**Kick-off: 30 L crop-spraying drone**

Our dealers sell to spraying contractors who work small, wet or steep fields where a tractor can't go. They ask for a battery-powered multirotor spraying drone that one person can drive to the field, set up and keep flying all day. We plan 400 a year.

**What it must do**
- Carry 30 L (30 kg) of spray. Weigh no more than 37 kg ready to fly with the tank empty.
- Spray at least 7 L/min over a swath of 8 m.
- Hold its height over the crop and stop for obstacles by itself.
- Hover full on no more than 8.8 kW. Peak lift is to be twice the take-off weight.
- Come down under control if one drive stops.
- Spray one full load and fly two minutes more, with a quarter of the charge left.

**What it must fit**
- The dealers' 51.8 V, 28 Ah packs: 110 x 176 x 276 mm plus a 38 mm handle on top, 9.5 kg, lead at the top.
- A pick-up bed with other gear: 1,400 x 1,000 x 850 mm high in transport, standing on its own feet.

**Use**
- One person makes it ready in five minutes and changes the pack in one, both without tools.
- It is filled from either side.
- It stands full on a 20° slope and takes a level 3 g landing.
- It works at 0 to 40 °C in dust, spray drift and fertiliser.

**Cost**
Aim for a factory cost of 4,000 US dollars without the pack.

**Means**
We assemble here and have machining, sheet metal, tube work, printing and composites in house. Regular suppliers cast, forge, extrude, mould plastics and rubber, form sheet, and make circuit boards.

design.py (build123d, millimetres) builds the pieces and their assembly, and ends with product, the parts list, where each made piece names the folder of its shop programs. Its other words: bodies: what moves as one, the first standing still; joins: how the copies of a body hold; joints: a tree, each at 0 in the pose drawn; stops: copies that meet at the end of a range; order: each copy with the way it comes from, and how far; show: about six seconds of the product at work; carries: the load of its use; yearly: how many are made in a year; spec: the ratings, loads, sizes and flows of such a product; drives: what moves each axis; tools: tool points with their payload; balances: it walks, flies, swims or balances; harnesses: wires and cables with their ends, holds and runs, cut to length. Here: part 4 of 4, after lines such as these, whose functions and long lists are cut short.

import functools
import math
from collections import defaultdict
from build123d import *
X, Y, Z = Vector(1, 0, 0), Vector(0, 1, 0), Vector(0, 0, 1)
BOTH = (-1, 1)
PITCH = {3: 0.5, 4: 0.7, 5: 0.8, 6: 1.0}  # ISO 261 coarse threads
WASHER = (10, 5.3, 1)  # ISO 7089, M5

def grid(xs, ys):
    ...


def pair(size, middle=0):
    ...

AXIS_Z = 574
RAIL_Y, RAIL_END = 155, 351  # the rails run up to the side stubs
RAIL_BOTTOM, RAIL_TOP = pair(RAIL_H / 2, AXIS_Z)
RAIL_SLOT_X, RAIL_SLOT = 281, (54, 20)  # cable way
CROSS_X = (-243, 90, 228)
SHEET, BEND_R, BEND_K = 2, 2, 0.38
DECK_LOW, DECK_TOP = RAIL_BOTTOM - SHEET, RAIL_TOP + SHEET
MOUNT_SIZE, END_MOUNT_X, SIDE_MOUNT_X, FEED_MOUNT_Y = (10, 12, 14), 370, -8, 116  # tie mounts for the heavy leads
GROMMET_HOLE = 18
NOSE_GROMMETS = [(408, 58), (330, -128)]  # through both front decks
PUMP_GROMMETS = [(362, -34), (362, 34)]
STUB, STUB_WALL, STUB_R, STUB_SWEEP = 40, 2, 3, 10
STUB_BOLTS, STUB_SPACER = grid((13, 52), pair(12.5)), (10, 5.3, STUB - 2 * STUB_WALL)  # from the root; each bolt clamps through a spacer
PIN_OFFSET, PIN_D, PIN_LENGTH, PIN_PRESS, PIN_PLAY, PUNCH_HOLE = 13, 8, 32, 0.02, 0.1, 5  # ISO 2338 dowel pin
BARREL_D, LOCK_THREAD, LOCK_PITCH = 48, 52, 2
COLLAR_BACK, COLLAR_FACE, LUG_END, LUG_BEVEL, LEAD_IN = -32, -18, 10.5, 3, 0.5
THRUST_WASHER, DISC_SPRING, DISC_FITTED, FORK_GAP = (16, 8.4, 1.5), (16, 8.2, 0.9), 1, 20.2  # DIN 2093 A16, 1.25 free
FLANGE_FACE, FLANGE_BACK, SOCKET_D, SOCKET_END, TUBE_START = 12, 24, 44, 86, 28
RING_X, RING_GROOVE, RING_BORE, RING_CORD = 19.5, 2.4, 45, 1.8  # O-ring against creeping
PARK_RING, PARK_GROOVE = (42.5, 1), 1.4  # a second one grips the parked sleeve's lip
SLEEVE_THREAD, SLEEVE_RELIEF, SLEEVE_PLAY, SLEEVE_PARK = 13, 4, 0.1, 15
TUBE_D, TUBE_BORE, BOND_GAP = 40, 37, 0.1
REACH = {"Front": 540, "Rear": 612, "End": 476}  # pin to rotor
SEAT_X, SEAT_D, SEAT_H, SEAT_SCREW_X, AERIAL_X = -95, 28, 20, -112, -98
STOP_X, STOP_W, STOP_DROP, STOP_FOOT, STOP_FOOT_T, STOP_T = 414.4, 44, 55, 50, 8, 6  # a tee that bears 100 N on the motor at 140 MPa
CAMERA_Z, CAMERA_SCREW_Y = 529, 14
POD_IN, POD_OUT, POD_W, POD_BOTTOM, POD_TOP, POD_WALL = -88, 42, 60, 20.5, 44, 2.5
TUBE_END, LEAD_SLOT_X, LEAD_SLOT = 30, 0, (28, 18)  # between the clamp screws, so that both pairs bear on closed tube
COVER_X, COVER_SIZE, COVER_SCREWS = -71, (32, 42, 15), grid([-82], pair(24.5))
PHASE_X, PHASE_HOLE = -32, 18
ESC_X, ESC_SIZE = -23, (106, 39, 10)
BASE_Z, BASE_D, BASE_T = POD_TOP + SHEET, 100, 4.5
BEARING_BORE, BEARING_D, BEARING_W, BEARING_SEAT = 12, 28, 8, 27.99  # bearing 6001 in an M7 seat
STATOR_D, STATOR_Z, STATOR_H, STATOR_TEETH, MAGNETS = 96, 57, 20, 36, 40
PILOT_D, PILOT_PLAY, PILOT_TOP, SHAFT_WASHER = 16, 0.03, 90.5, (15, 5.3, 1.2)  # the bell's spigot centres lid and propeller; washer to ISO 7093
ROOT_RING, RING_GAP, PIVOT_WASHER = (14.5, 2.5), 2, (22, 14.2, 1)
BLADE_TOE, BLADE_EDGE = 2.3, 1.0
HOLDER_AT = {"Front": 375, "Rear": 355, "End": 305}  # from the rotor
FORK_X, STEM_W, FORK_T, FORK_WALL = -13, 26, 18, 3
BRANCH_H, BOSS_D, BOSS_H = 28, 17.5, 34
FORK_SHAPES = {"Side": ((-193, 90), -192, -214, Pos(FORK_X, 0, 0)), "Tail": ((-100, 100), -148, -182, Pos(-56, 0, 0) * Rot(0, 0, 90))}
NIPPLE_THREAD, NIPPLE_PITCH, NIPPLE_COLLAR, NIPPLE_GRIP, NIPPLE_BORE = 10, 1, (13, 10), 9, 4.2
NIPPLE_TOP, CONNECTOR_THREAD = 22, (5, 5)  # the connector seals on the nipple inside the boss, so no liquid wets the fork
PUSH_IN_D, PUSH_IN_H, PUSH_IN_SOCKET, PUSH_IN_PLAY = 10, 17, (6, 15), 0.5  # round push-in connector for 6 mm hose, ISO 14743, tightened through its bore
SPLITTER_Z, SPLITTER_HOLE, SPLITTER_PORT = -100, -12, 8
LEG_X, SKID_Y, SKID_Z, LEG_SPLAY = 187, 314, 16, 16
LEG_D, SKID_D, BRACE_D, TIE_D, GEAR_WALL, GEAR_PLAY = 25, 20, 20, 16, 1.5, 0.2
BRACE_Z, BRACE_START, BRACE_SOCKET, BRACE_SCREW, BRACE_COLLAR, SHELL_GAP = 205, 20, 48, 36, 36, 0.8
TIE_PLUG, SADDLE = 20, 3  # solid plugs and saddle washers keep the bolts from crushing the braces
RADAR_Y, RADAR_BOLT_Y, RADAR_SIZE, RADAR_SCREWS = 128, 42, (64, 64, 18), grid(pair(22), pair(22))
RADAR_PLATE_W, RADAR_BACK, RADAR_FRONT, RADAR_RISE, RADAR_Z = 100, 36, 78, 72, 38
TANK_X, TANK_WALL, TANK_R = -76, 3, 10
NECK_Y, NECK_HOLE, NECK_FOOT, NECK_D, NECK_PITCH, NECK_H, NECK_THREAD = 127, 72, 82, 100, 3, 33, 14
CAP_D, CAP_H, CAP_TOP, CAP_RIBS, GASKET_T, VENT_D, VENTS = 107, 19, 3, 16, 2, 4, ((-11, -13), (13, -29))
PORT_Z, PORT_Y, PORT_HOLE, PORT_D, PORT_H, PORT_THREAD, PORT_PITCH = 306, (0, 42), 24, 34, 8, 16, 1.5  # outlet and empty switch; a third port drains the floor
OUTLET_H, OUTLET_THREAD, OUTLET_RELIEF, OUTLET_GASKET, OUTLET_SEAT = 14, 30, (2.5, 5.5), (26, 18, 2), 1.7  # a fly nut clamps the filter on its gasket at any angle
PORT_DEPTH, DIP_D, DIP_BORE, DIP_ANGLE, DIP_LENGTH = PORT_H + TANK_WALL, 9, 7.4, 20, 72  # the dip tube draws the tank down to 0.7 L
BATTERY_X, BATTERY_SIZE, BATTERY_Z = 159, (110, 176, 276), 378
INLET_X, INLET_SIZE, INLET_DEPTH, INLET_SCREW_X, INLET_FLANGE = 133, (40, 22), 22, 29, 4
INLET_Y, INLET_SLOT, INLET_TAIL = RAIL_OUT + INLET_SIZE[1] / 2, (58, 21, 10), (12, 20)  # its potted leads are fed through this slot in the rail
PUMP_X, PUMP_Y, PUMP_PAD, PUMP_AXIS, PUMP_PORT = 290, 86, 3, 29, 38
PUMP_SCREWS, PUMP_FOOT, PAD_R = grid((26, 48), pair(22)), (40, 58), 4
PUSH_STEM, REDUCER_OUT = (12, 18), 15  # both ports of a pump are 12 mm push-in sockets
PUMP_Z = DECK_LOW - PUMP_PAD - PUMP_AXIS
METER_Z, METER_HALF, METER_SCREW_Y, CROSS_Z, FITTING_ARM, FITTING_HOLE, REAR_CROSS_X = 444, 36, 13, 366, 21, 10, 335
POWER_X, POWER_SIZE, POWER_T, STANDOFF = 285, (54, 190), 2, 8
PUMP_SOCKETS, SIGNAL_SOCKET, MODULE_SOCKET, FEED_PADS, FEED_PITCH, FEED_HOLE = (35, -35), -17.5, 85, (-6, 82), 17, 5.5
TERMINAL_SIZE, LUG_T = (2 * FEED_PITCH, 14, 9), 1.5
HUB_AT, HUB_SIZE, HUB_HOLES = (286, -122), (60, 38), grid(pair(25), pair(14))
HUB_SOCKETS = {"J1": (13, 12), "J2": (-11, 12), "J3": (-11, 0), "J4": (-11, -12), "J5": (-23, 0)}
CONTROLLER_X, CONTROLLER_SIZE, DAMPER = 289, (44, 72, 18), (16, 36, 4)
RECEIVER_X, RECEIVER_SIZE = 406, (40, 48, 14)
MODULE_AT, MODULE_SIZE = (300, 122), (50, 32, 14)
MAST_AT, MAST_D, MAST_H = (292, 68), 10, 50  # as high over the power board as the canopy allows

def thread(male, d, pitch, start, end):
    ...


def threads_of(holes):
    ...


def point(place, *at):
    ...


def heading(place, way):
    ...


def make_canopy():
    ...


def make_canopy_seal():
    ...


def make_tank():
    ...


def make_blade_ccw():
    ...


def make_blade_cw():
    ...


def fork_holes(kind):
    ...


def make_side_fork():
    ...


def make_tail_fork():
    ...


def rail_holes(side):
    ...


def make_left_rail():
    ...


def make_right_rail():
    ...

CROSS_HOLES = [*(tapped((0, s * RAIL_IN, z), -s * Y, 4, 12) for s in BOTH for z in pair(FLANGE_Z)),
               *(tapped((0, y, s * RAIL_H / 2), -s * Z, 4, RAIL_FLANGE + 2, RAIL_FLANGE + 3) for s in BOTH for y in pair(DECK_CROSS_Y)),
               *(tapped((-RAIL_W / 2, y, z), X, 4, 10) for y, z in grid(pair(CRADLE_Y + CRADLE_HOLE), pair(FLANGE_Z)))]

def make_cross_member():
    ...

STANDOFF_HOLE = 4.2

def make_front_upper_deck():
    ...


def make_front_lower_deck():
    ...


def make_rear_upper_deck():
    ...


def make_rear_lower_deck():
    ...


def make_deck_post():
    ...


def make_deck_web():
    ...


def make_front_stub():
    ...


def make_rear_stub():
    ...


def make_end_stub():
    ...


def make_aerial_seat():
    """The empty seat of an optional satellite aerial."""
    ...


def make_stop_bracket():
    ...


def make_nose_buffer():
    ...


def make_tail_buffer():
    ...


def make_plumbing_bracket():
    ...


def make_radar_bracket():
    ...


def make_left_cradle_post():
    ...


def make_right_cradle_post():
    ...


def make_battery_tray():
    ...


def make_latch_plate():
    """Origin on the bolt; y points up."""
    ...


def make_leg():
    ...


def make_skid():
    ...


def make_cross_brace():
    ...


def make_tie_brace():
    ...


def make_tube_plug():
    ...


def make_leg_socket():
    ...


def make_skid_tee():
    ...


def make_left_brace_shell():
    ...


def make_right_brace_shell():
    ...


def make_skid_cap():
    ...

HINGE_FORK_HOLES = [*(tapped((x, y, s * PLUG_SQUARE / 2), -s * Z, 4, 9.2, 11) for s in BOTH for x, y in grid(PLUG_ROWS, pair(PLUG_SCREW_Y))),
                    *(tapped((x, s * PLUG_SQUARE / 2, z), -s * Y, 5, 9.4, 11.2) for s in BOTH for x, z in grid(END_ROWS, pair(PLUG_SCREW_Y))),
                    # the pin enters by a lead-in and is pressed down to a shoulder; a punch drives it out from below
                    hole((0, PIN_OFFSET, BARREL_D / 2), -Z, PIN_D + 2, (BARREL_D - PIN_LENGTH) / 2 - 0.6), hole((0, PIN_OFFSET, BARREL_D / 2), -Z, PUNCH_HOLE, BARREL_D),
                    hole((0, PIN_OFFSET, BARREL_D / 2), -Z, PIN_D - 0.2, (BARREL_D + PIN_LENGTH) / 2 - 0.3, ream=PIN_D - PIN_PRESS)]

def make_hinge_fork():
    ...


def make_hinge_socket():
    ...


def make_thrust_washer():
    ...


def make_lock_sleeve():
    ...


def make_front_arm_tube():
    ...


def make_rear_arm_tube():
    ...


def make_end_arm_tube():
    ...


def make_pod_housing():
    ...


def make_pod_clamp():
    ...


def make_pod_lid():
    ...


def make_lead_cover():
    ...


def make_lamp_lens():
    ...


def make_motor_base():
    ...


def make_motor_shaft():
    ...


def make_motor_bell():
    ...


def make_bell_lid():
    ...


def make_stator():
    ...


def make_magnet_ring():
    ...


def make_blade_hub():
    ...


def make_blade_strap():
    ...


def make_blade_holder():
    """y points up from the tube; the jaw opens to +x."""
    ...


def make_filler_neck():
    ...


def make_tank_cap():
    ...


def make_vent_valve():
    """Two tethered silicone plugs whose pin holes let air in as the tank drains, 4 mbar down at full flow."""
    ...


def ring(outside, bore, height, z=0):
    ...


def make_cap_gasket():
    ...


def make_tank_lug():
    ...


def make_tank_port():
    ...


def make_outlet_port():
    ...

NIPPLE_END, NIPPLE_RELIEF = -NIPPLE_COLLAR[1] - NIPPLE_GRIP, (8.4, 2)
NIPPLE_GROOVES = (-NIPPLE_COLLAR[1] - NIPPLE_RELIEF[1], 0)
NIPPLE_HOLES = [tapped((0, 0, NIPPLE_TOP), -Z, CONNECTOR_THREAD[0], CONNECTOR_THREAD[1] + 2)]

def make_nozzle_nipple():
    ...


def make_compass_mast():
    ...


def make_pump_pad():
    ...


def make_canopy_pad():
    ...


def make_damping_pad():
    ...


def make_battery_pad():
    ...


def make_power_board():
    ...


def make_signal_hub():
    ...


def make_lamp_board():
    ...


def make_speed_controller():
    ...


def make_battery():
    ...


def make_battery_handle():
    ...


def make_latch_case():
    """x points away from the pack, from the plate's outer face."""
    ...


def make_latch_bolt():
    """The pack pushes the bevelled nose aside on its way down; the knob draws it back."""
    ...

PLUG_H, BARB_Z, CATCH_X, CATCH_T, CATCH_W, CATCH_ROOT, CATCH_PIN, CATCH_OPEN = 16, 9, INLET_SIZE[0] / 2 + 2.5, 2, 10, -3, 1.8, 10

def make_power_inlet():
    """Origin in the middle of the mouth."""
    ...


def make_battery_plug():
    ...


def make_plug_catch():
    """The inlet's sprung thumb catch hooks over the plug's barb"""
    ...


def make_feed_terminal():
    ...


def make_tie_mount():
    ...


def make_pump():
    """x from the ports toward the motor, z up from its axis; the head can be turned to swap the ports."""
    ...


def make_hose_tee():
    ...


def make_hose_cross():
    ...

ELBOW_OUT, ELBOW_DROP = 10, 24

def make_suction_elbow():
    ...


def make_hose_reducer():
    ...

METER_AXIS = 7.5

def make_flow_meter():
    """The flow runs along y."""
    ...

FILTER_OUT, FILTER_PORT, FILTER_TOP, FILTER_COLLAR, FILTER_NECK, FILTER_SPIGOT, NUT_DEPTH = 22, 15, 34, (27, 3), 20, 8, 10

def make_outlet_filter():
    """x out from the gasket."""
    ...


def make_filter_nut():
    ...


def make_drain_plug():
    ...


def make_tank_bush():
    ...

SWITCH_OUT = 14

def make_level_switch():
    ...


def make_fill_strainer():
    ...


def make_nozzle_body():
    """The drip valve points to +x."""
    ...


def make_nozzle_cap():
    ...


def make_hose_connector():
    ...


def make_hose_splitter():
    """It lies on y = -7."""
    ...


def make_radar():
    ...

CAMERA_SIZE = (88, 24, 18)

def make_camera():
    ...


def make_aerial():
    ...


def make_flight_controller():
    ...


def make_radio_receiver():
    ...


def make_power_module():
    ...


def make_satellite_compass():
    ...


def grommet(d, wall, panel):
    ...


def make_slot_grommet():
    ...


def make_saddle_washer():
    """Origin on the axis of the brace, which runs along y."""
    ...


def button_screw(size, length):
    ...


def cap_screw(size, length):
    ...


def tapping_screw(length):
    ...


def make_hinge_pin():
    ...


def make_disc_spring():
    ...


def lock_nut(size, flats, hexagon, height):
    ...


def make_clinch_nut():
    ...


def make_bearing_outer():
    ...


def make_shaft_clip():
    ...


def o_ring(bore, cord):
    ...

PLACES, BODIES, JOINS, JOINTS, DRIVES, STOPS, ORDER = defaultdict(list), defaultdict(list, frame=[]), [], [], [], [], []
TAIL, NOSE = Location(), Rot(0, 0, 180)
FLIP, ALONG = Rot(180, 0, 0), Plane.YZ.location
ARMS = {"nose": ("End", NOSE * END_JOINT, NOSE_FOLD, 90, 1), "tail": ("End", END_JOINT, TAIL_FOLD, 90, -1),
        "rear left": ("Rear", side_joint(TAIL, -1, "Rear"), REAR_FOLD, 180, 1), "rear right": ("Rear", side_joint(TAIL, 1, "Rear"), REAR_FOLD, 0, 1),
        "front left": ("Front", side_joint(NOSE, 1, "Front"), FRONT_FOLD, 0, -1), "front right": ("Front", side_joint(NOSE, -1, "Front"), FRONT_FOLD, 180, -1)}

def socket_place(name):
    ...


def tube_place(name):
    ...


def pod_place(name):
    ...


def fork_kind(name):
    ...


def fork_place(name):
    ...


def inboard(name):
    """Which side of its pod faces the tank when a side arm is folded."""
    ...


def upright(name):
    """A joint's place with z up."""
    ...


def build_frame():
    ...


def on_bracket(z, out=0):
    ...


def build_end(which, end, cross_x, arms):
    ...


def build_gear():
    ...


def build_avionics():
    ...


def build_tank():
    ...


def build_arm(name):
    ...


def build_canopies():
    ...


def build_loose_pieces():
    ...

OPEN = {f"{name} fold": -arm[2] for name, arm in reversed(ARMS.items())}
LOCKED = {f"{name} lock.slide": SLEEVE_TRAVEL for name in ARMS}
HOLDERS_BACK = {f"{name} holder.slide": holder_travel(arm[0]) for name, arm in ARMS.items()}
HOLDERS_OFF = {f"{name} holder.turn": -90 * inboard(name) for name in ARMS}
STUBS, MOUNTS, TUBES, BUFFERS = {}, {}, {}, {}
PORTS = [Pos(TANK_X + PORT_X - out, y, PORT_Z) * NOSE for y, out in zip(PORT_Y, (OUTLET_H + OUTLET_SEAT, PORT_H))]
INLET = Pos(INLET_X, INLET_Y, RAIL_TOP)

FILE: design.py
RADAR_PLATE = NOSE * Pos(LEG_X + RADAR_FRONT, -RADAR_Y, BRACE_Z - BRACE_D / 2 - SADDLE - SHEET)
RADARS = [RADAR_PLATE * Pos(0, 0, RADAR_Z) * ALONG, RADAR_PLATE * Pos(-RADAR_FRONT, 0, 0) * FLIP]

build_frame()
build_end("Front", NOSE, -CROSS_X[0], ("nose", "front left", "front right"))
build_end("Rear", TAIL, CROSS_X[2], ("tail", "rear left", "rear right"))
build_gear()
build_arm("nose")
build_arm("tail")
build_avionics()
build_tank()
for arm_name in list(ARMS)[2:]:
    build_arm(arm_name)
LAST_ARM_SCREW = ORDER[-1]["put"][-1]
build_canopies()
build_loose_pieces()

# Supply: the battery gives 51.8 V and 170 A in hover with a full tank, falling to 70 A in four minutes as it empties; 570 A for seconds at most.
#   Its latched plug bears 300 A, and 600 A for 10 s; pulling it cuts everything. The boards are varnished against spray, with their contacts masked.
#   Inlet -> two potted-in AWG4 pairs in the right rail -> ring lugs on the front and rear power board, 86 A each; a board has feed pads at both ends and uses one pair.
#   Battery's management board -> CAN through the plug's signal pins -> flight controller: charge, current and heat, for the low-battery return and the compass's correction.
#   Power board -> XT90 and AWG10 pair, 28 A, and 82 A for seconds at twice the weight -> speed controller -> three AWG10 phases, 36 A -> motor.
#   Speed controller -> 12 V -> lamp board.
#   Power board -> 5 A fuse and MR30 -> pump with its own controller, 1.2 A.
#   Front power board -> 3 A fuse -> power module -> 5 V and 12 V, 3 A each, and the pack's voltage divided by 21 -> Micro-Fit, 5 A a pin, with three returns -> flight controller.
#   Flight controller -> throttle lines through both power boards; 5 V compass; 12 V receiver with camera and aerials;
#   12 V signal hub with both radars and, at 5 V, the flow meter and the empty switch. The radio's stop switch disarms the motors.
# Spray: tank -> dip tube -> filter -> two pumps -> tee -> flow meter -> front and rear cross -> five splitters -> ten nozzles, 7.9 L/min at 3 bar.

HARNESSES = []
BOARD_OF = {"nose": (1, 0), "front left": (1, 1), "front right": (1, -1), "tail": (2, 0), "rear right": (2, 1), "rear left": (2, -1)}  # which board, which side of it
COLOURS = {"VBAT": "red", "VMOD": "red", "VIN": "red", "+12V": "red", "+5V": "orange", "GND": "black"}
SIGNAL_COLOURS = ("white", "yellow", "green", "blue", "violet", "grey")
ARM_LEAD_R, FEED_R = 5.2, 7.7
ARM_LEADS = {"nose": 612, "tail": 615, "front": 824, "rear": 824}
HOSE_D, HOSE_R, HOSE_BORES = 8, 4.2, {6: 4, 8: 6, 12: 8}


def copy_on(name, piece):
    return next(copy for copy in BODIES[f"{name} arm"] if copy.startswith(piece + "-"))


def socket(copy, by, place, at, out, row=None, **more):
    return {"on": copy, "by": by, "at": point(place, *at), "out": heading(place, out), **({"row": heading(place, row)} if row else {}), **more}


def on_board(copy, ref, **more):
    return {"board": copy, "ref": ref, **more}


def tie(copy, place, at, along):
    return {"tie": copy, "at": point(place, *at), "along": heading(place, along)}


def on_mount(which, lead, radius):
    return tie(*MOUNTS[which, lead], (0, 0, MOUNT_SIZE[2] + radius), X)


def via(place, *spots):
    return [point(place, *spot) for spot in spots]


def harness(name, after, start, run, end, holds=None, cover=None, dressed=False, **contents):
    run = {"via": ["a", *run, "b"], **({"cover": cover} if cover else {}), **({"dressed": True} if dressed else {})}
    HARNESSES.append({"name": name, "after": after, "ends": {"a": start, "b": end}, "holds": holds or {}, "runs": [run if cover or dressed else run["via"]], **contents})


def wires(nets, size, amps, skip=0):
    return [[net, f"a.{k + 1}", f"b.{k + 1}", f"{size} {COLOURS.get(net, SIGNAL_COLOURS[k])}", amps] for k, net in enumerate(nets, skip)]


def cable(nets, amps=0.2, ends="ab"):
    cores = [[net, str(k + 1), str(k + 1), COLOURS.get(net, SIGNAL_COLOURS[k]), amps] for k, net in enumerate(nets)]
    return [{"kind": f"{len(nets)}x0.08 flex cable, twisted pairs", "d": 2 + len(nets) / 4, "from": ends[0], "to": ends[1], "cores": cores}]


def hose(name, after, start, run, end, d=HOSE_D, holds=None):
    ends = [socket(copy, "fitting", *spot) for copy, *spot in (start, end)]
    harness(name, after, ends[0], run, ends[1], holds, cables=[{"kind": f"PU hose {d}x{HOSE_BORES[d]} clear", "d": d, "from": "a", "to": "b"}])


def wire_arm(name):
    """The leads are drawn through tube and hinge before their plug is soldered on."""
    (kind, joint, *_), (number, side), pod, root = ARMS[name], BOARD_OF[name], pod_place(name), socket_place(name)
    board, ref, esc, floor = f"Power board-{number}", side % 3 + 1, copy_on(name, "Speed controller"), POD_BOTTOM + POD_WALL
    leads = dict(zip("1234", via(pod, (-1, -2.8, floor), (-1, 2.8, floor), (-4.4, 0, floor), (2.4, 0, floor))))
    HARNESSES.append({
        "name": f"{name} arm", "after": f"@{name} arm",
        "ends": {"supply": on_board(board, f"J{ref}", keyed="by reach", fitted_in_place=True), "throttle": on_board(board, f"J{ref + 3}", keyed="by reach"), "esc": socket(esc, "lead", pod, (-1, 0, floor), -Z, Y, pins=leads)},
        "holds": {"fan": on_mount(("Front", "Rear")[number - 1], side, ARM_LEAD_R)},
        "runs": [["supply", 40 if kind == "End" else 59, "fan"], ["throttle", 65 if kind == "End" else 64, "fan"],
                 {"via": ["fan", ARM_LEADS[name.split()[0]], *via(joint, (-60, 0, 0), (-16, -2, 0), (11, 1, 0)), *via(root, (20, -5, 0), (200, 0, 0)), *via(pod, (-38, 0, -2)), "esc"], "cover": "braid"}],
        "wires": [["GND", "supply.1", "esc.1", "AWG10 silicone black", 28], ["VBAT", "supply.2", "esc.2", "AWG10 silicone red", 28],
                  [f"PWM{ref}", "throttle.1", "esc.3", "AWG26 silicone white", 0.02], ["GND", "throttle.2", "esc.4", "AWG26 silicone black", 0.02]]})
    stator, lamp = copy_on(name, "Stator"), copy_on(name, "Lamp board")
    harness(f"{name} phases", f"@{name} motor", socket(stator, "lead", pod, (PHASE_X + 1, 0, STATOR_Z), -Z, Y, pitch=5.4), [46, *via(pod, (PHASE_X - 4, 0, POD_TOP - 3))],
            socket(esc, "solder", pod, (COVER_X + 8, 0, floor + ESC_SIZE[2] + 3), X, Y, pitch=5.4), cover="braid", wires=wires("UVW", "AWG10 silicone", 36))
    harness(f"{name} lamp", lamp, on_board(lamp, "J1", out=heading(pod, -X)), [86, *via(pod, (24, 8, -12), (12, 12, -2), (10, 2, 12))], socket(esc, "solder", pod, (10, 0, floor), -Z, Y, pitch=3),
            wires=wires(["+12V", "GND"], "AWG26 silicone", 0.07))


def controller(by, x, y, out):
    return socket("Flight controller-1", by, NOSE, (CONTROLLER_X + x, y, DECK_TOP + DAMPER[2] + 8), out, Z.cross(out), keyed="labelled")


def wire_supply():
    inlet, top = Pos(INLET_X, RAIL_Y, AXIS_Z), BATTERY_Z + BATTERY_SIZE[2]
    pack, plug, data = Pos(INLET_X, BATTERY_SIZE[1] / 2, top - 12) * Rot(-90, 0, 0), INLET * Pos(0, 0, PLUG_H), ["CANH", "CANL", "GND"]
    ends = [socket(copy, by, place, (0, 0, 0), Z, X, pins=dict(zip("12345", via(place, (-5.3, 0, 0), (5.3, 0, 0), (-1, 5, 0), (1, 5, 0), (0, -5, 0)))))
            for copy, by, place in (("Battery-1", "lead", pack), ("Battery plug-1", "mould", plug))]
    harness("battery lead", "Battery plug-1", ends[0], [116, *via(TAIL, (INLET_X, 140, top - 4))], ends[1], cover="braid",
            wires=wires(["VBAT", "GND"], "AWG2 silicone", 170) + wires(data, "AWG26 silicone", 0.05, 2))
    for k, (which, s, length) in enumerate((("Front", -1, 436), ("Rear", 1, 170)), 1):
        slot = via(TAIL, (s * (RAIL_SLOT_X - 60), RAIL_Y, AXIS_Z), (s * (POWER_X + FEED_PADS[0]), RAIL_Y, AXIS_Z))
        along_rail = via(TAIL, *[(x, RAIL_Y, AXIS_Z - 2) for x in range(80, -200, -60)]) if which == "Front" else []
        lugs = socket(f"Feed terminal-{k}", "ring M5", PLACES["Feed terminal"][k - 1], (0, 0, TERMINAL_SIZE[2]), s * Y, Z, after=f"@{which.lower()} board", mm2=25,  # lugs DIN 46234 5-25
                      pins=dict(zip("12", via(PLACES["Feed terminal"][k - 1], *((x, 0, TERMINAL_SIZE[2]) for x in pair(FEED_PITCH / 2))))))
        harness(f"{which.lower()} feed", "Power inlet-1", socket("Power inlet-1", "lead", inlet, (s * INLET_TAIL[0] / 2, 0, 0), s * X, Z, pitch=9), [length, *along_rail, *slot, "mount", 23], lugs,
                {"mount": {**on_mount(which, "feed", FEED_R), "after": lugs["after"]}}, cover="braid", dressed=True, wires=wires(["VBAT", "GND"], "AWG4 silicone", 86))
    beside_feed = [*via(TAIL, *[(x, RAIL_Y - 5.5, AXIS_Z + 8.5) for x in range(80, -260, -80)]), *via(NOSE, (266, -144, 581), (270, -124, 589), (298, -92, 588), (322, -74, 592), (320, -60, 610))]
    harness("battery data", "Power inlet-1", socket("Power inlet-1", "lead", inlet, (-INLET_TAIL[0] / 2, -5.5, 8), -X, Z), [543, *beside_feed],
            {**controller("JST GH 3", 15, -CONTROLLER_SIZE[1] / 2, -Y), "after": "Satellite compass-1"}, cables=cable(data, 0.05))
    for k, s in enumerate(BOTH):
        x, y = PUMP_GROMMETS[k]
        harness(f"pump {k + 1}", "@front board", on_board("Power board-1", f"J{8 - k}", keyed="by reach"), [100, *via(NOSE, (x - 14, y, 570), (x, y, DECK_LOW))],
                socket(f"Pump-{k + 1}", "lead", NOSE, (x, s * (PUMP_Y - 23), PUMP_Z), -s * Y, X), cover="sleeve", wires=wires(["GND", f"PUMP{2 - k}", f"VP{2 - k}"], "AWG20 silicone", 1.2))


def wire_avionics():
    seat, last = DECK_TOP + DAMPER[2], "Satellite compass-1"
    (half_x, half_y), z = (size / 2 for size in CONTROLLER_SIZE[:2]), seat + 8

    def receiver(by, x, y, out):
        return socket("Radio receiver-1", by, NOSE, (RECEIVER_X + x, y, z), out, Z.cross(out), keyed="labelled")

    harness("module supply", last, on_board("Power board-1", "J10"), [98, *via(NOSE, (333, 86, 574), (340, 86, 600), (346, 108, z))],
            socket("Power module-1", "lead", NOSE, (MODULE_AT[0] + MODULE_SIZE[0] / 2, MODULE_AT[1], z), X, Y), cover="twisted", wires=wires(["VMOD", "GND"], "AWG22 silicone", 0.6))
    harness("controller supply", last, socket("Power module-1", "lead", NOSE, (304, MODULE_AT[1] - MODULE_SIZE[1] / 2, z), -Y, X), [68, *via(NOSE, (311, 76, z))], controller("Micro-Fit 2x3", 13, half_y, Y),
            cover="twisted", wires=wires(["+12V", "+5V", "GND", "GND", "GND"], "AWG22 silicone", 1) + wires(["VSENSE"], "AWG22 silicone", 0.01, 5))
    harness("compass", last, socket(last, "lead", NOSE, (MAST_AT[0] - 15, MAST_AT[1], DECK_TOP + MAST_H), -Z, X), [56], controller("JST GH 4", -12, half_y, Y), cables=cable(["+5V", "GND", "CANH", "CANL"]))
    throttles = ["PWM1", "PWM2", "PWM3", "PUMP1", "PUMP2", "GND"]
    harness("front throttles", last, on_board("Power board-1", "J9"), [75, *via(NOSE, (338, SIGNAL_SOCKET, 586))], controller("JST GH 6", half_x, -20, X), cables=cable(throttles, 0.02))
    through_rail = [*via(TAIL, (332, -22, 576), (310, -40, 587), (284, -90, 584), (274, -142, 575), (235, -RAIL_Y, AXIS_Z)),
                    *via(NOSE, (235, RAIL_Y, AXIS_Z), (274, 142, 575), (290, 90, 584), (325, 42, 587), (345, 26, 600))]
    harness("rear throttles", "@rear board", on_board("Power board-2", "J9"), [935, *through_rail], {**controller("JST GH 6", half_x, 20, X), "after": last}, cables=cable(throttles, 0.02))
    harness("radio", last, controller("JST GH 5", half_x, 0, X), [75, *via(NOSE, (348, 0, z + 8))], receiver("JST GH 5", -RECEIVER_SIZE[0] / 2, 0, -X), cables=cable(["+12V", "GND", "SBUS", "LINKA", "LINKB"], 0.6))
    harness("camera", last, socket("Camera-1", "lead", NOSE, (STOP_X + 9, CAMERA_SIZE[0] / 2, CAMERA_Z), Y, X), [120, *via(NOSE, (411, 60, DECK_LOW), (411, 60, DECK_TOP))],
            receiver("JST GH 3", 8, RECEIVER_SIZE[1] / 2, Y), cables=cable(["+12V", "GND", "VIDEO"], 0.35))
    for k, (name, s) in enumerate((("front left", 1), ("front right", -1)), 1):
        run = [272, *via(upright(name), (-130, 0, -10), (-225, 0, -12)), *via(NOSE, (376, s * 100, 562), (375, s * 82, 570), (367, s * 68, DECK_TOP), (372, s * 36, z))]
        harness(f"aerial {k}", f"Aerial-{k}", socket(f"Aerial-{k}", "lead", upright(name), (AERIAL_X, 0, 4 - STUB / 2), Vector(-0.8, 0, 0.6)), run, {**receiver("U.FL", -12, s * RECEIVER_SIZE[1] / 2, s * Y), "row": Z, "exit": heading(NOSE, -X)},
                cables=[{"kind": "coax 1.13", "d": 1.13, "from": "a", "to": "b"}])
    harness("sensors", last, on_board("Signal hub-1", "J1"), [90, *via(NOSE, (297, -90, 628))], controller("JST GH 6", 0, -half_y, -Y), cables=cable(["VIN", "GND", "CANH", "CANL", "FLOW", "LEVEL"], 0.4))
    (x, y), leg = NOSE_GROMMETS[1], PLACES["Leg"][2]
    sensors = [("obstacle radar", socket("Radar-1", "lead", RADARS[0], (0, 0, 0), -Z, X), [190, *via(TAIL, (-235, 140, 236), (-212, 205, 270)), "leg", 430], ["+12V", "GND", "CANH", "CANL"]),
               ("terrain radar", socket("Radar-2", "lead", RADARS[1], (24, RADAR_SIZE[1] / 2, 8), Y, X), [210, *via(TAIL, (-214, 196, 200), (-214, 222, 270)), "leg", 410], ["+12V", "GND", "CANH", "CANL"]),
               ("flow meter", socket("Flow meter-1", "lead", on_bracket(METER_Z), (-15, 0, 12), -X, Y), [334, *via(NOSE, (322, -90, 462))], ["+5V", "GND", "FLOW"]),
               ("empty switch", socket("Level switch-1", "M8 3", PORTS[1], (SWITCH_OUT, 0, 0), X, Y), [450, *via(NOSE, (300, -90, 340), (328, -128, 440))], ["+5V", "GND", "LEVEL"])]
    for k, ((name, start, first, nets), (dx, dy)) in enumerate(zip(sensors, grid(pair(2.5), pair(2.5)))):
        ref = f"J{k + 2}"
        plug_x, plug_y = (a + b for a, b in zip(HUB_AT, HUB_SOCKETS[ref]))
        rise = via(NOSE, (x + dx, y + dy - 6, 510), (x + dx, y + dy, DECK_LOW), (x + dx, y + dy, DECK_TOP + 8), ((x + plug_x) / 2, (y + plug_y) / 2, 630))
        holds = {"leg": tie("Leg-3", leg, (-LEG_D / 2 - 1.8, 3.2 * k - 1.6, 330 + 20 * k), Z)} if "radar" in name else None
        harness(name, "Outlet filter-1", start, first + rise, on_board("Signal hub-1", ref, keyed="labelled"), holds, cables=cable(nets))


def plumb_frame():
    """A hose is cut longer than its free length by 16 for each push-in port and 12 for each barb."""
    tee, meter, cross, after = on_bracket(PUMP_Z, 7.5), on_bracket(METER_Z), on_bracket(CROSS_Z, 7.5), "Outlet filter-1"
    for k, s in enumerate(BOTH, 1):
        hose(f"suction {k}", after, ("Outlet filter-1", PORTS[0], (FILTER_OUT, s * FILTER_PORT, FILTER_TOP), Z), [215], (f"Suction elbow-{k}", PLACES["Suction elbow"][k - 1], (0, ELBOW_OUT, -ELBOW_DROP), -Z), 12)
        hose(f"delivery {k}", f"@pump {k}", (f"Hose reducer-{k}", PLACES["Hose reducer"][k - 1], (0, 0, REDUCER_OUT), Z), [12], ("Hose tee-1", tee, (s * FITTING_ARM, 0, 0), s * X))
    hose("meter inlet", "Flow meter-1", ("Hose tee-1", tee, (0, -FITTING_ARM, 0), -Y), [19], ("Flow meter-1", meter, (0, METER_HALF, METER_AXIS), Y))
    hose("meter outlet", "Hose cross-1", ("Flow meter-1", meter, (0, -METER_HALF, METER_AXIS), -Y), [21], ("Hose cross-1", cross, (0, FITTING_ARM, 0), Y))
    holds = {"leg": tie("Leg-2", PLACES["Leg"][1], (0, -LEG_D / 2 - HOSE_R, 430), Z), "rail": tie("Left rail-1", TAIL, (108, -RAIL_Y + 4, RAIL_BOTTOM - HOSE_R), X)}
    run = [315, *via(NOSE, (275, 45, 305), (205, 170, 335)), "leg", 372, *via(TAIL, (-130, -152, 525)), "rail", 280, *via(TAIL, (187, -124, 540), (240, -100, 540))]
    hose("trunk", after, ("Hose cross-1", cross, (0, -FITTING_ARM, 0), -Y), run,
         ("Hose cross-2", TAIL, (REAR_CROSS_X - FITTING_ARM, 0, DECK_LOW - 7.5), -X), holds=holds)


def plumb_arm(name):
    kind, side, pod, fork, tube = ARMS[name][0], BOARD_OF[name][1], pod_place(name), fork_place(name), TUBES[name]
    splitter, hand, beside = copy_on(name, "Hose splitter"), inboard(name), TUBE_D / 2 + HOSE_R
    holds = {"holder": tie(tube, pod, (30 - HOLDER_AT[kind], hand * beside, 0), X), "pod": tie(tube, pod, (-170, 0, -beside), X)}
    if kind == "End":
        start = ("Hose cross-2", TAIL, (REAR_CROSS_X + FITTING_ARM, 0, DECK_LOW - 7.5), X)
        run = [350, *via(TAIL, (410, 38, 538), (490, 52, 530), (500, 40, 450)), "holder", 120]
    else:
        holds["stub"] = tie(STUBS[name], upright(name), (*((-125, hand * 14) if kind == "Front" else (-66, 0)), -STUB / 2 - HOSE_R), X)
        loop = [*via(upright(name), (-20, hand * 18, -52)), *via(tube_place(name), (50, hand * 30, -42))]
    if kind == "Front":
        start = ("Hose cross-1", on_bracket(CROSS_Z, 7.5), (side * FITTING_ARM, 0, 0), side * X)
        run = [310, *via(NOSE, (335, side * 80, 420), (375, side * 150, 520)), "stub", 350, *loop, "holder", 200]
    if kind == "Rear":
        holds["root"] = tie(tube, tube_place(name), (160, hand * beside, 0), X)
        start = ("Hose cross-2", TAIL, (REAR_CROSS_X, side * FITTING_ARM, DECK_LOW - 7.5), side * Y)
        run = [195, *via(upright(name), (-155, 0, -32), (-112, 0, -29)), "stub", 260, *loop, "root", 128, "holder", 180]
    hose(f"{name} hose", LAST_ARM_SCREW, start, [*run, "pod", 155 if kind == "End" else 210], (splitter, fork, (0, FORK_T / 2 + 7, SPLITTER_Z + FITTING_ARM), Z), holds=holds)
    spread, _, top, _ = FORK_SHAPES[fork_kind(name)]
    connectors = [copy for copy in BODIES[f"{name} arm"] if copy.startswith("Hose connector")]
    for k, (s, x, connector, length) in enumerate(zip(BOTH, spread, connectors, (130, 130) if kind == "End" else (235, 135)), 1):
        hose(f"{name} nozzle {k}", LAST_ARM_SCREW, (splitter, fork, (s * SPLITTER_PORT, FORK_T / 2 + 7, SPLITTER_Z - FITTING_ARM), -Z), [length], (connector, fork, (x, 0, top - BOSS_H + NIPPLE_TOP + PUSH_IN_H), Z), 6)


wire_supply()
wire_avionics()
plumb_frame()
for arm_name in ARMS:
    wire_arm(arm_name)
    if arm_name != "nose":
        plumb_arm(arm_name)

ALLOY, HARD_ALLOY, SHEET_ALLOY, DIE_ALLOY = "aluminium 6061-T6", "aluminium 7075-T6", "aluminium 5052-H32", "aluminium A380"
ANODISED, BLACK_METAL, BLACK_PLASTIC, WHITE_PLASTIC, YELLOW = "black anodised", "#1f2023 paint", "#222326 plastic", "#e9eaec plastic", "#f2e300 plastic"
MADE = [
    (ALLOY, ANODISED, ["Left rail", "Right rail", "Cross member", "Front upper deck", "Front lower deck", "Rear upper deck", "Rear lower deck", "Deck post", "Front stub", "Rear stub", "End stub",
                          "Left cradle post", "Right cradle post", "Leg", "Skid", "Cross brace", "Tie brace", "Leg socket", "Lock sleeve", "Pod lid", "Motor base", "Motor bell", "Bell lid", "Compass mast",
                          "Stop bracket", "Deck web", "Latch plate"]),
    (HARD_ALLOY, ANODISED, ["Hinge fork", "Hinge socket", "Blade hub", "Blade strap"]),
    (SHEET_ALLOY, ANODISED, ["Battery tray", "Plumbing bracket", "Radar bracket"]),
    (DIE_ALLOY, BLACK_METAL, ["Pod housing", "Pod clamp"]),
    ("stainless steel 303", "stainless steel", ["Motor shaft"]),
    ("brass C360", "brass", ["Nozzle nipple"]),
    ("PA6-GF30", BLACK_PLASTIC, ["Skid tee", "Left brace shell", "Right brace shell", "Side fork", "Tail fork", "Lead cover", "Aerial seat"]),
    ("PA6-GF30", "#333438 plastic", ["Blade CW", "Blade CCW"]),
    ("ASA", YELLOW, ["Canopy"]),
    ("HDPE", WHITE_PLASTIC, ["Tank", "Filler neck", "Tank port", "Outlet port", "Tank lug"]),
    ("acetal (POM)", BLACK_PLASTIC, ["Tube plug"]),
    ("rubber PU", "black rubber", ["Nose buffer", "Tail buffer"]),
    ("phenolic laminate", BLACK_PLASTIC, ["Thrust washer"]),
    ("PP", BLACK_PLASTIC, ["Tank cap"]),
    ("PC", "clear", ["Lamp lens"]),
    ("rubber EPDM", "black rubber", ["Skid cap", "Cap gasket", "Pump pad", "Canopy pad"]),
    ("silicone", WHITE_PLASTIC, ["Vent valve"]),
    ("foam", "#2a2a2b plastic", ["Blade holder", "Damping pad", "Battery pad", "Canopy seal"]),
    ("FR4", "green", ["Power board", "Signal hub"]),
    ("FR4", WHITE_PLASTIC, ["Lamp board"]),
]


def unit(name, grams, finish=BLACK_PLASTIC, material="PA6", **more):
    return {"bought": name, "grams": grams, "finish": finish, "material": material, **more}


def blind_threads(size, spots, start, end):
    return [thread(False, size, PITCH[size], (x, y, start), (x, y, end)) for x, y in spots]


MOTOR = "frameless brushless outrunner motor 9620, 100 rpm/V, 52 V, 120 A peak"
PACK = "smart lithium battery 14S 51.8 V 28 Ah with protection board, CAN, thermistor and handle"
LATCH = "spring bolt latch with pull knob, 7 mm stroke, 10 N return spring"
SOCKET = "anti-spark battery socket 2-pole 300 A, 600 A for 10 s, with 4 signal pins, sprung catch, flange and potted leads"
FILTER = "suction filter 50 mesh with fly nut, gasket, dip tube and two 12 mm push-in outlets"
NOZZLE = "spray nozzle with inlet gasket, diaphragm drip valve, quick cap and flat-fan tip 110-02"
BOUGHT = {
    **{f"{kind} arm tube": unit(f"carbon fibre tube 40 x 37, {reach + TUBE_END - TUBE_START} long", round(0.28 * reach), "#1a1a1c plastic", "carbon fibre") for kind, reach in REACH.items()},
    "Stator": unit(MOTOR, 470, "copper", "copper"),
    "Magnet ring": unit(MOTOR, 190, BLACK_METAL, "steel"),
    "Speed controller": unit("potted brushless speed controller 14S 120 A with 12 V lamp output", 110, "aluminium", "aluminium"),
    "Battery": unit(PACK, 9400, WHITE_PLASTIC, "PC-ABS V0"),
    "Battery handle": unit(PACK, 30, "#9aa3a3 plastic"),
    "Battery plug": unit("anti-spark battery plug 2-pole 300 A, 600 A for 10 s, with 4 signal pins", 95),
    "Plug catch": unit(SOCKET, 1),
    "Power inlet": unit(SOCKET, 105, "#d9a400 plastic"),
    "Feed terminal": unit("2-pole board terminal M5, 150 A, with barrier", 22, material="brass", threads=blind_threads(5, grid(pair(FEED_PITCH / 2), [0]), TERMINAL_SIZE[2], 1)),
    "Tie mount": unit("nylon cable tie mount, 14 high, M4", 2, threads=blind_threads(4, [(0, 0)], 0, 8)),
    "Latch case": unit(LATCH, 16, ANODISED, "aluminium"),
    "Latch bolt": unit(LATCH, 28, "stainless steel", "stainless steel 304"),
    "Pump": unit("brushless diaphragm pump 52 V 60 W, 5 L/min, with controller and 12 mm push-in ports", 388, threads=blind_threads(4, PUMP_SCREWS, PUMP_AXIS, PUMP_AXIS - 9)),
    "Suction elbow": unit("push-in stem elbow 12 mm", 14, material="acetal (POM)"),
    "Hose reducer": unit("push-in stem reducer 12 to 8 mm", 6, material="acetal (POM)"),
    "Hose tee": unit("push-in tee 8 mm", 13, material="acetal (POM)"),
    "Hose cross": unit("push-in cross 8 mm", 17, material="acetal (POM)"),
    "Hose splitter": unit("push-in Y reducer 8 to 6 mm", 11, material="acetal (POM)"),
    "Hose connector": unit("push-in connector 6 mm, M5 with gasket", 6, material="brass", threads=[thread(True, 5, PITCH[5], (0, 0, 0), Z * -CONNECTOR_THREAD[1])]),
    "Nozzle body": unit(NOZZLE, 22, material="acetal (POM)", threads=[thread(False, NIPPLE_THREAD, NIPPLE_PITCH, (0, 0, 0), (0, 0, -NIPPLE_GRIP - 1))]),
    "Nozzle cap": unit(NOZZLE, 8, YELLOW, "acetal (POM)"),
    "Flow meter": unit("Hall turbine flow meter 5 V, 10 L/min, with brass barbs", 55, WHITE_PLASTIC, "acetal (POM)"),
    "Outlet filter": unit(FILTER, 48, material="PP"),
    "Filter nut": unit(FILTER, 8, material="PP", threads=[thread(False, OUTLET_THREAD, PORT_PITCH, X * -NUT_DEPTH, (0, 0, 0))]),
    "Filter gasket": unit(FILTER, 1, "black rubber", "rubber EPDM"),
    "Drain plug": unit("wing drain plug M16 x 1.5 with face seal", 5, material="PP", threads=[thread(True, PORT_THREAD, PORT_PITCH, (0, 0, 0), Z * -PORT_DEPTH)]),
    "Tank bush": unit("rubber flanged bush 4 x 10 x 8", 1, "black rubber", "rubber EPDM"),
    "Level switch": unit("optical liquid level sensor 5 V with face seal and M8 socket", 14, material="PP", threads=[thread(True, PORT_THREAD, PORT_PITCH, (0, 0, 0), X * -PORT_DEPTH)]),
    "Fill strainer": unit("mesh filler strainer basket 65 x 54", 18, "stainless steel", "stainless steel 304"),
    "Radar": unit("24 GHz radar module 12 V 2 W, CAN", 95, "#3a3b3e plastic", threads=blind_threads(3, RADAR_SCREWS, 0, 7)),
    "Camera": unit("720p camera with two lamps 12 V 4 W", 60, threads=blind_threads(3, grid(pair(CAMERA_SCREW_Y), [0]), 0, 7)),
    "Aerial": unit("2.4 GHz rod aerial with U.FL lead", 14, threads=[thread(True, 6, 0.75, (0, 0, 0), (0, 0, 4))]),
    "Flight controller": unit("crop-spraying flight controller 5 V 3 W", 87, "#4a4e55 paint", "aluminium"),
    "Radio receiver": unit("2.4 GHz radio and video link receiver 12 V 3 W", 45),
    "Power module": unit("power module 14S in, 5 V 3 A and 12 V 3 A out, with voltage sense, short-circuit proof", 48),
    "Satellite compass": unit("GNSS receiver with compass 5 V", 35),
    "Saddle washer": unit("nylon saddle washer M4 for 20 mm tube", 1),
    "Stub spacer": unit("aluminium spacer 10 x 5.3 x 36", 5.5, "aluminium", ALLOY),
    "Phase grommet": unit("silicone grommet for an 18 mm hole in 4.5 mm plate", 1, "black rubber", "silicone"),
    "Slot grommet": unit("rubber grommet strip for 2 mm sheet, 130 long", 1, "black rubber", "rubber EPDM"),
    "Grommet": unit("rubber grommet for an 18 mm hole in 2 mm sheet", 1, "black rubber", "rubber EPDM"),
    "Bearing outer ring": {"bought": "BEARING 6001"},
    "Bearing inner ring": {"bought": "BEARING 6001"},
    "Shaft clip": unit("DIN 471 circlip 12 x 1", 0.5, "blackened steel", "spring steel", flexible=True),
    "Sleeve ring": {"bought": f"ORING {RING_BORE}x{RING_CORD}"},
    "Root ring": {"bought": "ORING {}x{}".format(*ROOT_RING)},
    "Hinge pin": {"bought": f"ISO2338 {PIN_D}x{PIN_LENGTH}", "finish": "stainless steel"},
    "Disc spring": unit("DIN 2093 disc spring {} x {} x {}, 1.25 free".format(*DISC_SPRING), 1, "stainless steel", "stainless spring steel 301"),
    "Park ring": {"bought": "ORING {}x{}".format(*PARK_RING)},
    "Washer M5": {"bought": "ISO7089 M5", "finish": "stainless steel"},
    "Shaft washer": unit("large washer ISO 7093 {} x {} x {}".format(*SHAFT_WASHER), 1.5, "stainless steel", "stainless steel 304"),
    "Pivot washer": unit("acetal thrust washer {} x {} x {}".format(*PIVOT_WASHER), 0.3, material="acetal (POM)"),
    "Standoff": {"bought": f"STANDOFF M3x{STANDOFF}"},
    "Clinch nut": {"bought": "CLINCH M3"},
    **{f"Lock nut M{size}": {"bought": f"ISO10511 M{size}", "finish": "stainless steel"} for size in (4, 5)},
    **{name: {"bought": {"Button": "ISO7380", "Cap": "ISO4762", "Tapping": "TAPPING"}[name.split()[0]] + " " + name.split()[-1], "finish": "stainless steel"} for name in PLACES if " screw " in name},
}

THREADS = {
    "Left rail": threads_of(rail_holes(-1)), "Right rail": threads_of(rail_holes(1)), "Cross member": threads_of(CROSS_HOLES),
    "Hinge fork": [thread(True, LOCK_THREAD, LOCK_PITCH, X * COLLAR_FACE, X * COLLAR_BACK), *threads_of(HINGE_FORK_HOLES)],
    "Lock sleeve": [thread(False, LOCK_THREAD, LOCK_PITCH, (0, 0, 0), Z * SLEEVE_THREAD)],
    "Filler neck": [thread(True, NECK_D, NECK_PITCH, Z * NECK_H, Z * (NECK_H - NECK_THREAD))],
    "Tank cap": [thread(False, NECK_D, NECK_PITCH, Z * (CAP_TOP - CAP_H), (0, 0, 0))],
    "Tank port": [thread(False, PORT_THREAD, PORT_PITCH, Z * PORT_H, Z * -TANK_WALL)],
    "Outlet port": [thread(True, OUTLET_THREAD, PORT_PITCH, Z * OUTLET_H, Z * OUTLET_RELIEF[1])],
    "Side fork": threads_of(fork_holes("Side")), "Tail fork": threads_of(fork_holes("Tail")),
    "Nozzle nipple": [thread(True, NIPPLE_THREAD, NIPPLE_PITCH, Z * a, Z * b) for a, b in ((NIPPLE_TOP, NIPPLE_RELIEF[1]), (NIPPLE_END, NIPPLE_GROOVES[0]))] + threads_of(NIPPLE_HOLES),
}
PIECES = {name: {"folder": name.lower().replace(" ", "_"), "material": material, "finish": finish, **({"threads": THREADS[name]} if name in THREADS else {})} for material, finish, names in MADE for name in names}


def copies(name, shape):
    return [place * shape for place in PLACES[name]]


if __name__ == "__main__":
    assembly = Compound(children=[
        *copies("Left rail", make_left_rail()),  # Left rail
        *copies("Cross member", make_cross_member()),  # Cross member
        *copies("Right cradle post", make_right_cradle_post()),  # Right cradle post
        *copies("Left cradle post", make_left_cradle_post()),  # Left cradle post
        *copies("Right rail", make_right_rail()),  # Right rail
        *copies("Slot grommet", make_slot_grommet()),  # Slot grommet
        *copies("Battery tray", make_battery_tray()),  # Battery tray
        *copies("Battery pad", make_battery_pad()),  # Battery pad
        *copies("Latch plate", make_latch_plate()),  # Latch plate
        *copies("Latch case", make_latch_case()),  # Latch case
        *copies("Latch bolt", make_latch_bolt()),  # Latch bolt
        *copies("Lock nut M4", lock_nut(4, 7, 3.2, 5)),  # Lock nut M4
        *copies("Power inlet", make_power_inlet()),  # Power inlet
        *copies("Front lower deck", make_front_lower_deck()),  # Front lower deck
        *copies("Standoff", ring(STANDOFF_HOLE, 3, STANDOFF)),  # Standoff
        *copies("Grommet", grommet(GROMMET_HOLE, 2, SHEET)),  # Grommet
        *copies("Pump pad", make_pump_pad()),  # Pump pad
        *copies("Pump", make_pump()),  # Pump
        *copies("Suction elbow", make_suction_elbow()),  # Suction elbow
        *copies("Hose reducer", make_hose_reducer()),  # Hose reducer
        *copies("Plumbing bracket", make_plumbing_bracket()),  # Plumbing bracket
        *copies("Hose tee", make_hose_tee()),  # Hose tee
        *copies("Flow meter", make_flow_meter()),  # Flow meter
        *copies("Hose cross", make_hose_cross()),  # Hose cross
        *copies("Power board", make_power_board()),  # Power board
        *copies("Feed terminal", make_feed_terminal()),  # Feed terminal
        *copies("Tie mount", make_tie_mount()),  # Tie mount
        *copies("End stub", make_end_stub()),  # End stub
        *copies("Hinge fork", make_hinge_fork()),  # Hinge fork
        *copies("Front stub", make_front_stub()),  # Front stub
        *copies("Aerial seat", make_aerial_seat()),  # Aerial seat
        *copies("Stub spacer", ring(*STUB_SPACER)),  # Stub spacer
        *copies("Deck post", make_deck_post()),  # Deck post
        *copies("Deck web", make_deck_web()),  # Deck web
        *copies("Front upper deck", make_front_upper_deck()),  # Front upper deck
        *copies("Compass mast", make_compass_mast()),  # Compass mast
        *copies("Lock nut M5", lock_nut(5, 8, 4.7, 6.2)),  # Lock nut M5
        *copies("Washer M5", ring(*WASHER)),  # Washer M5
        *copies("Stop bracket", make_stop_bracket()),  # Stop bracket
        *copies("Nose buffer", make_nose_buffer()),  # Nose buffer
        *copies("Camera", make_camera()),  # Camera
        *copies("Rear lower deck", make_rear_lower_deck()),  # Rear lower deck
        *copies("Clinch nut", make_clinch_nut()),  # Clinch nut
        *copies("Rear stub", make_rear_stub()),  # Rear stub
        *copies("Rear upper deck", make_rear_upper_deck()),  # Rear upper deck
        *copies("Tail buffer", make_tail_buffer()),  # Tail buffer
        *copies("Skid", make_skid()),  # Skid
        *copies("Skid tee", make_skid_tee()),  # Skid tee
        *copies("Leg", make_leg()),  # Leg
        *copies("Leg socket", make_leg_socket()),  # Leg socket
        *copies("Skid cap", make_skid_cap()),  # Skid cap
        *copies("Right brace shell", make_right_brace_shell()),  # Right brace shell
        *copies("Left brace shell", make_left_brace_shell()),  # Left brace shell
        *copies("Cross brace", make_cross_brace()),  # Cross brace
        *copies("Saddle washer", make_saddle_washer()),  # Saddle washer
        *copies("Tie brace", make_tie_brace()),  # Tie brace
        *copies("Tube plug", make_tube_plug()),  # Tube plug
        *copies("Radar bracket", make_radar_bracket()),  # Radar bracket
        *copies("Radar", make_radar()),  # Radar
        *copies("Damping pad", make_damping_pad()),  # Damping pad
        *copies("Flight controller", make_flight_controller()),  # Flight controller
        *copies("Radio receiver", make_radio_receiver()),  # Radio receiver
        *copies("Power module", make_power_module()),  # Power module
        *copies("Signal hub", make_signal_hub()),  # Signal hub
        *copies("Satellite compass", make_satellite_compass()),  # Satellite compass
        *copies("Aerial", make_aerial()),  # Aerial
        *copies("Tank", make_tank()),  # Tank
        *copies("Filler neck", make_filler_neck()),  # Filler neck
        *copies("Tank port", make_tank_port()),  # Tank port
        *copies("Tank lug", make_tank_lug()),  # Tank lug
        *copies("Tank bush", make_tank_bush()),  # Tank bush
        *copies("Outlet port", make_outlet_port()),  # Outlet port
        *copies("Drain plug", make_drain_plug()),  # Drain plug
        *copies("Filter nut", make_filter_nut()),  # Filter nut
        *copies("Filter gasket", ring(*OUTLET_GASKET)),  # Filter gasket
        *copies("Outlet filter", make_outlet_filter()),  # Outlet filter
        *copies("Level switch", make_level_switch()),  # Level switch
        *copies("Fill strainer", make_fill_strainer()),  # Fill strainer
        *copies("Tank cap", make_tank_cap()),  # Tank cap
        *copies("Cap gasket", make_cap_gasket()),  # Cap gasket
        *copies("Vent valve", make_vent_valve()),  # Vent valve
        *copies("Hinge socket", make_hinge_socket()),  # Hinge socket
        *copies("Sleeve ring", o_ring(RING_BORE, RING_CORD)),  # Sleeve ring
        *copies("Park ring", o_ring(*PARK_RING)),  # Park ring
        *copies("End arm tube", make_end_arm_tube()),  # End arm tube
        *copies("Lock sleeve", make_lock_sleeve()),  # Lock sleeve
        *copies("Pod clamp", make_pod_clamp()),  # Pod clamp
        *copies("Lamp lens", make_lamp_lens()),  # Lamp lens
        *copies("Lamp board", make_lamp_board()),  # Lamp board
        *copies("Pod housing", make_pod_housing()),  # Pod housing
        *copies("Speed controller", make_speed_controller()),  # Speed controller
        *copies("Pod lid", make_pod_lid()),  # Pod lid
        *copies("Motor base", make_motor_base()),  # Motor base
        *copies("Phase grommet", grommet(PHASE_HOLE, 1, BASE_T)),  # Phase grommet
        *copies("Bearing outer ring", make_bearing_outer()),  # Bearing outer ring
        *copies("Bearing inner ring", ring(17.1, BEARING_BORE, BEARING_W)),  # Bearing inner ring
        *copies("Motor shaft", make_motor_shaft()),  # Motor shaft
        *copies("Shaft clip", make_shaft_clip()),  # Shaft clip
        *copies("Stator", make_stator()),  # Stator
        *copies("Motor bell", make_motor_bell()),  # Motor bell
        *copies("Magnet ring", make_magnet_ring()),  # Magnet ring
        *copies("Bell lid", make_bell_lid()),  # Bell lid
        *copies("Shaft washer", ring(*SHAFT_WASHER)),  # Shaft washer
        *copies("Lead cover", make_lead_cover()),  # Lead cover
        *copies("Blade hub", make_blade_hub()),  # Blade hub
        *copies("Pivot washer", ring(*PIVOT_WASHER)),  # Pivot washer
        *copies("Root ring", o_ring(*ROOT_RING)),  # Root ring
        *copies("Blade CCW", make_blade_ccw()),  # Blade CCW
        *copies("Blade strap", make_blade_strap()),  # Blade strap
        *copies("Thrust washer", make_thrust_washer()),  # Thrust washer
        *copies("Hinge pin", make_hinge_pin()),  # Hinge pin
        *copies("Disc spring", make_disc_spring()),  # Disc spring
        *copies("Blade CW", make_blade_cw()),  # Blade CW
        *copies("Tail fork", make_tail_fork()),  # Tail fork
        *copies("Nozzle nipple", make_nozzle_nipple()),  # Nozzle nipple
        *copies("Hose connector", make_hose_connector()),  # Hose connector
        *copies("Nozzle body", make_nozzle_body()),  # Nozzle body
        *copies("Nozzle cap", make_nozzle_cap()),  # Nozzle cap
        *copies("Hose splitter", make_hose_splitter()),  # Hose splitter
        *copies("Rear arm tube", make_rear_arm_tube()),  # Rear arm tube
        *copies("Side fork", make_side_fork()),  # Side fork
        *copies("Front arm tube", make_front_arm_tube()),  # Front arm tube
        *copies("Canopy pad", make_canopy_pad()),  # Canopy pad
        *copies("Canopy seal", make_canopy_seal()),  # Canopy seal
        *copies("Canopy", make_canopy()),  # Canopy
        *copies("Battery", make_battery()),  # Battery
        *copies("Battery handle", make_battery_handle()),  # Battery handle
        *copies("Battery plug", make_battery_plug()),  # Battery plug
        *copies("Plug catch", make_plug_catch()),  # Plug catch
        *copies("Blade holder", make_blade_holder()),  # Blade holder
        *copies("Button screw M3x10", button_screw(3, 10)),  # Button screw M3x10
        *copies("Button screw M3x12", button_screw(3, 12)),  # Button screw M3x12
        *copies("Button screw M3x6", button_screw(3, 6)),  # Button screw M3x6
        *copies("Button screw M3x8", button_screw(3, 8)),  # Button screw M3x8
        *copies("Button screw M4x10", button_screw(4, 10)),  # Button screw M4x10
        *copies("Button screw M4x12", button_screw(4, 12)),  # Button screw M4x12
        *copies("Button screw M4x16", button_screw(4, 16)),  # Button screw M4x16
        *copies("Button screw M4x30", button_screw(4, 30)),  # Button screw M4x30
        *copies("Button screw M4x35", button_screw(4, 35)),  # Button screw M4x35
        *copies("Button screw M4x40", button_screw(4, 40)),  # Button screw M4x40
        *copies("Button screw M4x5", button_screw(4, 5)),  # Button screw M4x5
        *copies("Button screw M4x8", button_screw(4, 8)),  # Button screw M4x8
        *copies("Button screw M5x10", button_screw(5, 10)),  # Button screw M5x10
        *copies("Button screw M5x12", button_screw(5, 12)),  # Button screw M5x12
        *copies("Button screw M5x20", button_screw(5, 20)),  # Button screw M5x20
        *copies("Button screw M5x8", button_screw(5, 8)),  # Button screw M5x8
        *copies("Cap screw M4x16", cap_screw(4, 16)),  # Cap screw M4x16
        *copies("Cap screw M4x25", cap_screw(4, 25)),  # Cap screw M4x25
        *copies("Cap screw M4x30", cap_screw(4, 30)),  # Cap screw M4x30
        *copies("Cap screw M4x50", cap_screw(4, 50)),  # Cap screw M4x50
        *copies("Cap screw M5x10", cap_screw(5, 10)),  # Cap screw M5x10
        *copies("Cap screw M5x25", cap_screw(5, 25)),  # Cap screw M5x25
        *copies("Cap screw M5x55", cap_screw(5, 55)),  # Cap screw M5x55
        *copies("Tapping screw 2.9x22", tapping_screw(22)),  # Tapping screw 2.9x22
        *copies("Tapping screw 2.9x9.5", tapping_screw(9.5)),  # Tapping screw 2.9x9.5
    ])

product = {
    "name": "30 L six-rotor crop-spraying drone",
    "yearly": 400,
    "pieces": {**PIECES, **BOUGHT},
    "bodies": BODIES,
    "joins": JOINS,
    "joints": JOINTS,
    "stops": STOPS,
    "drives": DRIVES,
    "harnesses": HARNESSES,
    "order": ORDER,
    "balances": True,
    "tools": [{"on": "Tank-1", "at": [TANK_X, 0, 470], "payload_kg": 30}],
    "carries": [{"on": ["Tank-1"], "newtons": 300}],
    "spec": {"grams": 37000, "volts": 51.8, "watts": 8800,
             "flows": [{"of": "water", "bar": 4, "in": point(PLACES["Hose connector"][0], 0, 0, PUSH_IN_H - 1), "out": point(PLACES["Nozzle cap"][0], 0, 0, -23), "bore": 1.2}]},
    "show": [
        {"move": {joint: angle for joint, angle in OPEN.items() if not joint.startswith("rear")}, "seconds": 1.2},
        {"move": {joint: angle for joint, angle in OPEN.items() if joint.startswith("rear")}, "seconds": 1},
        {"move": LOCKED, "seconds": 0.6},
        {"move": HOLDERS_BACK, "seconds": 0.4},
        {"move": HOLDERS_OFF, "seconds": 0.6},
        {"move": {f"{name} blade {k}": 90 + BLADE_TOE for name in ARMS for k in (1, 2)}, "seconds": 1},
        {"move": {f"{name} rotor": 720 for name in ARMS}, "light": True, "seconds": 2, "steady": True},
    ],
}
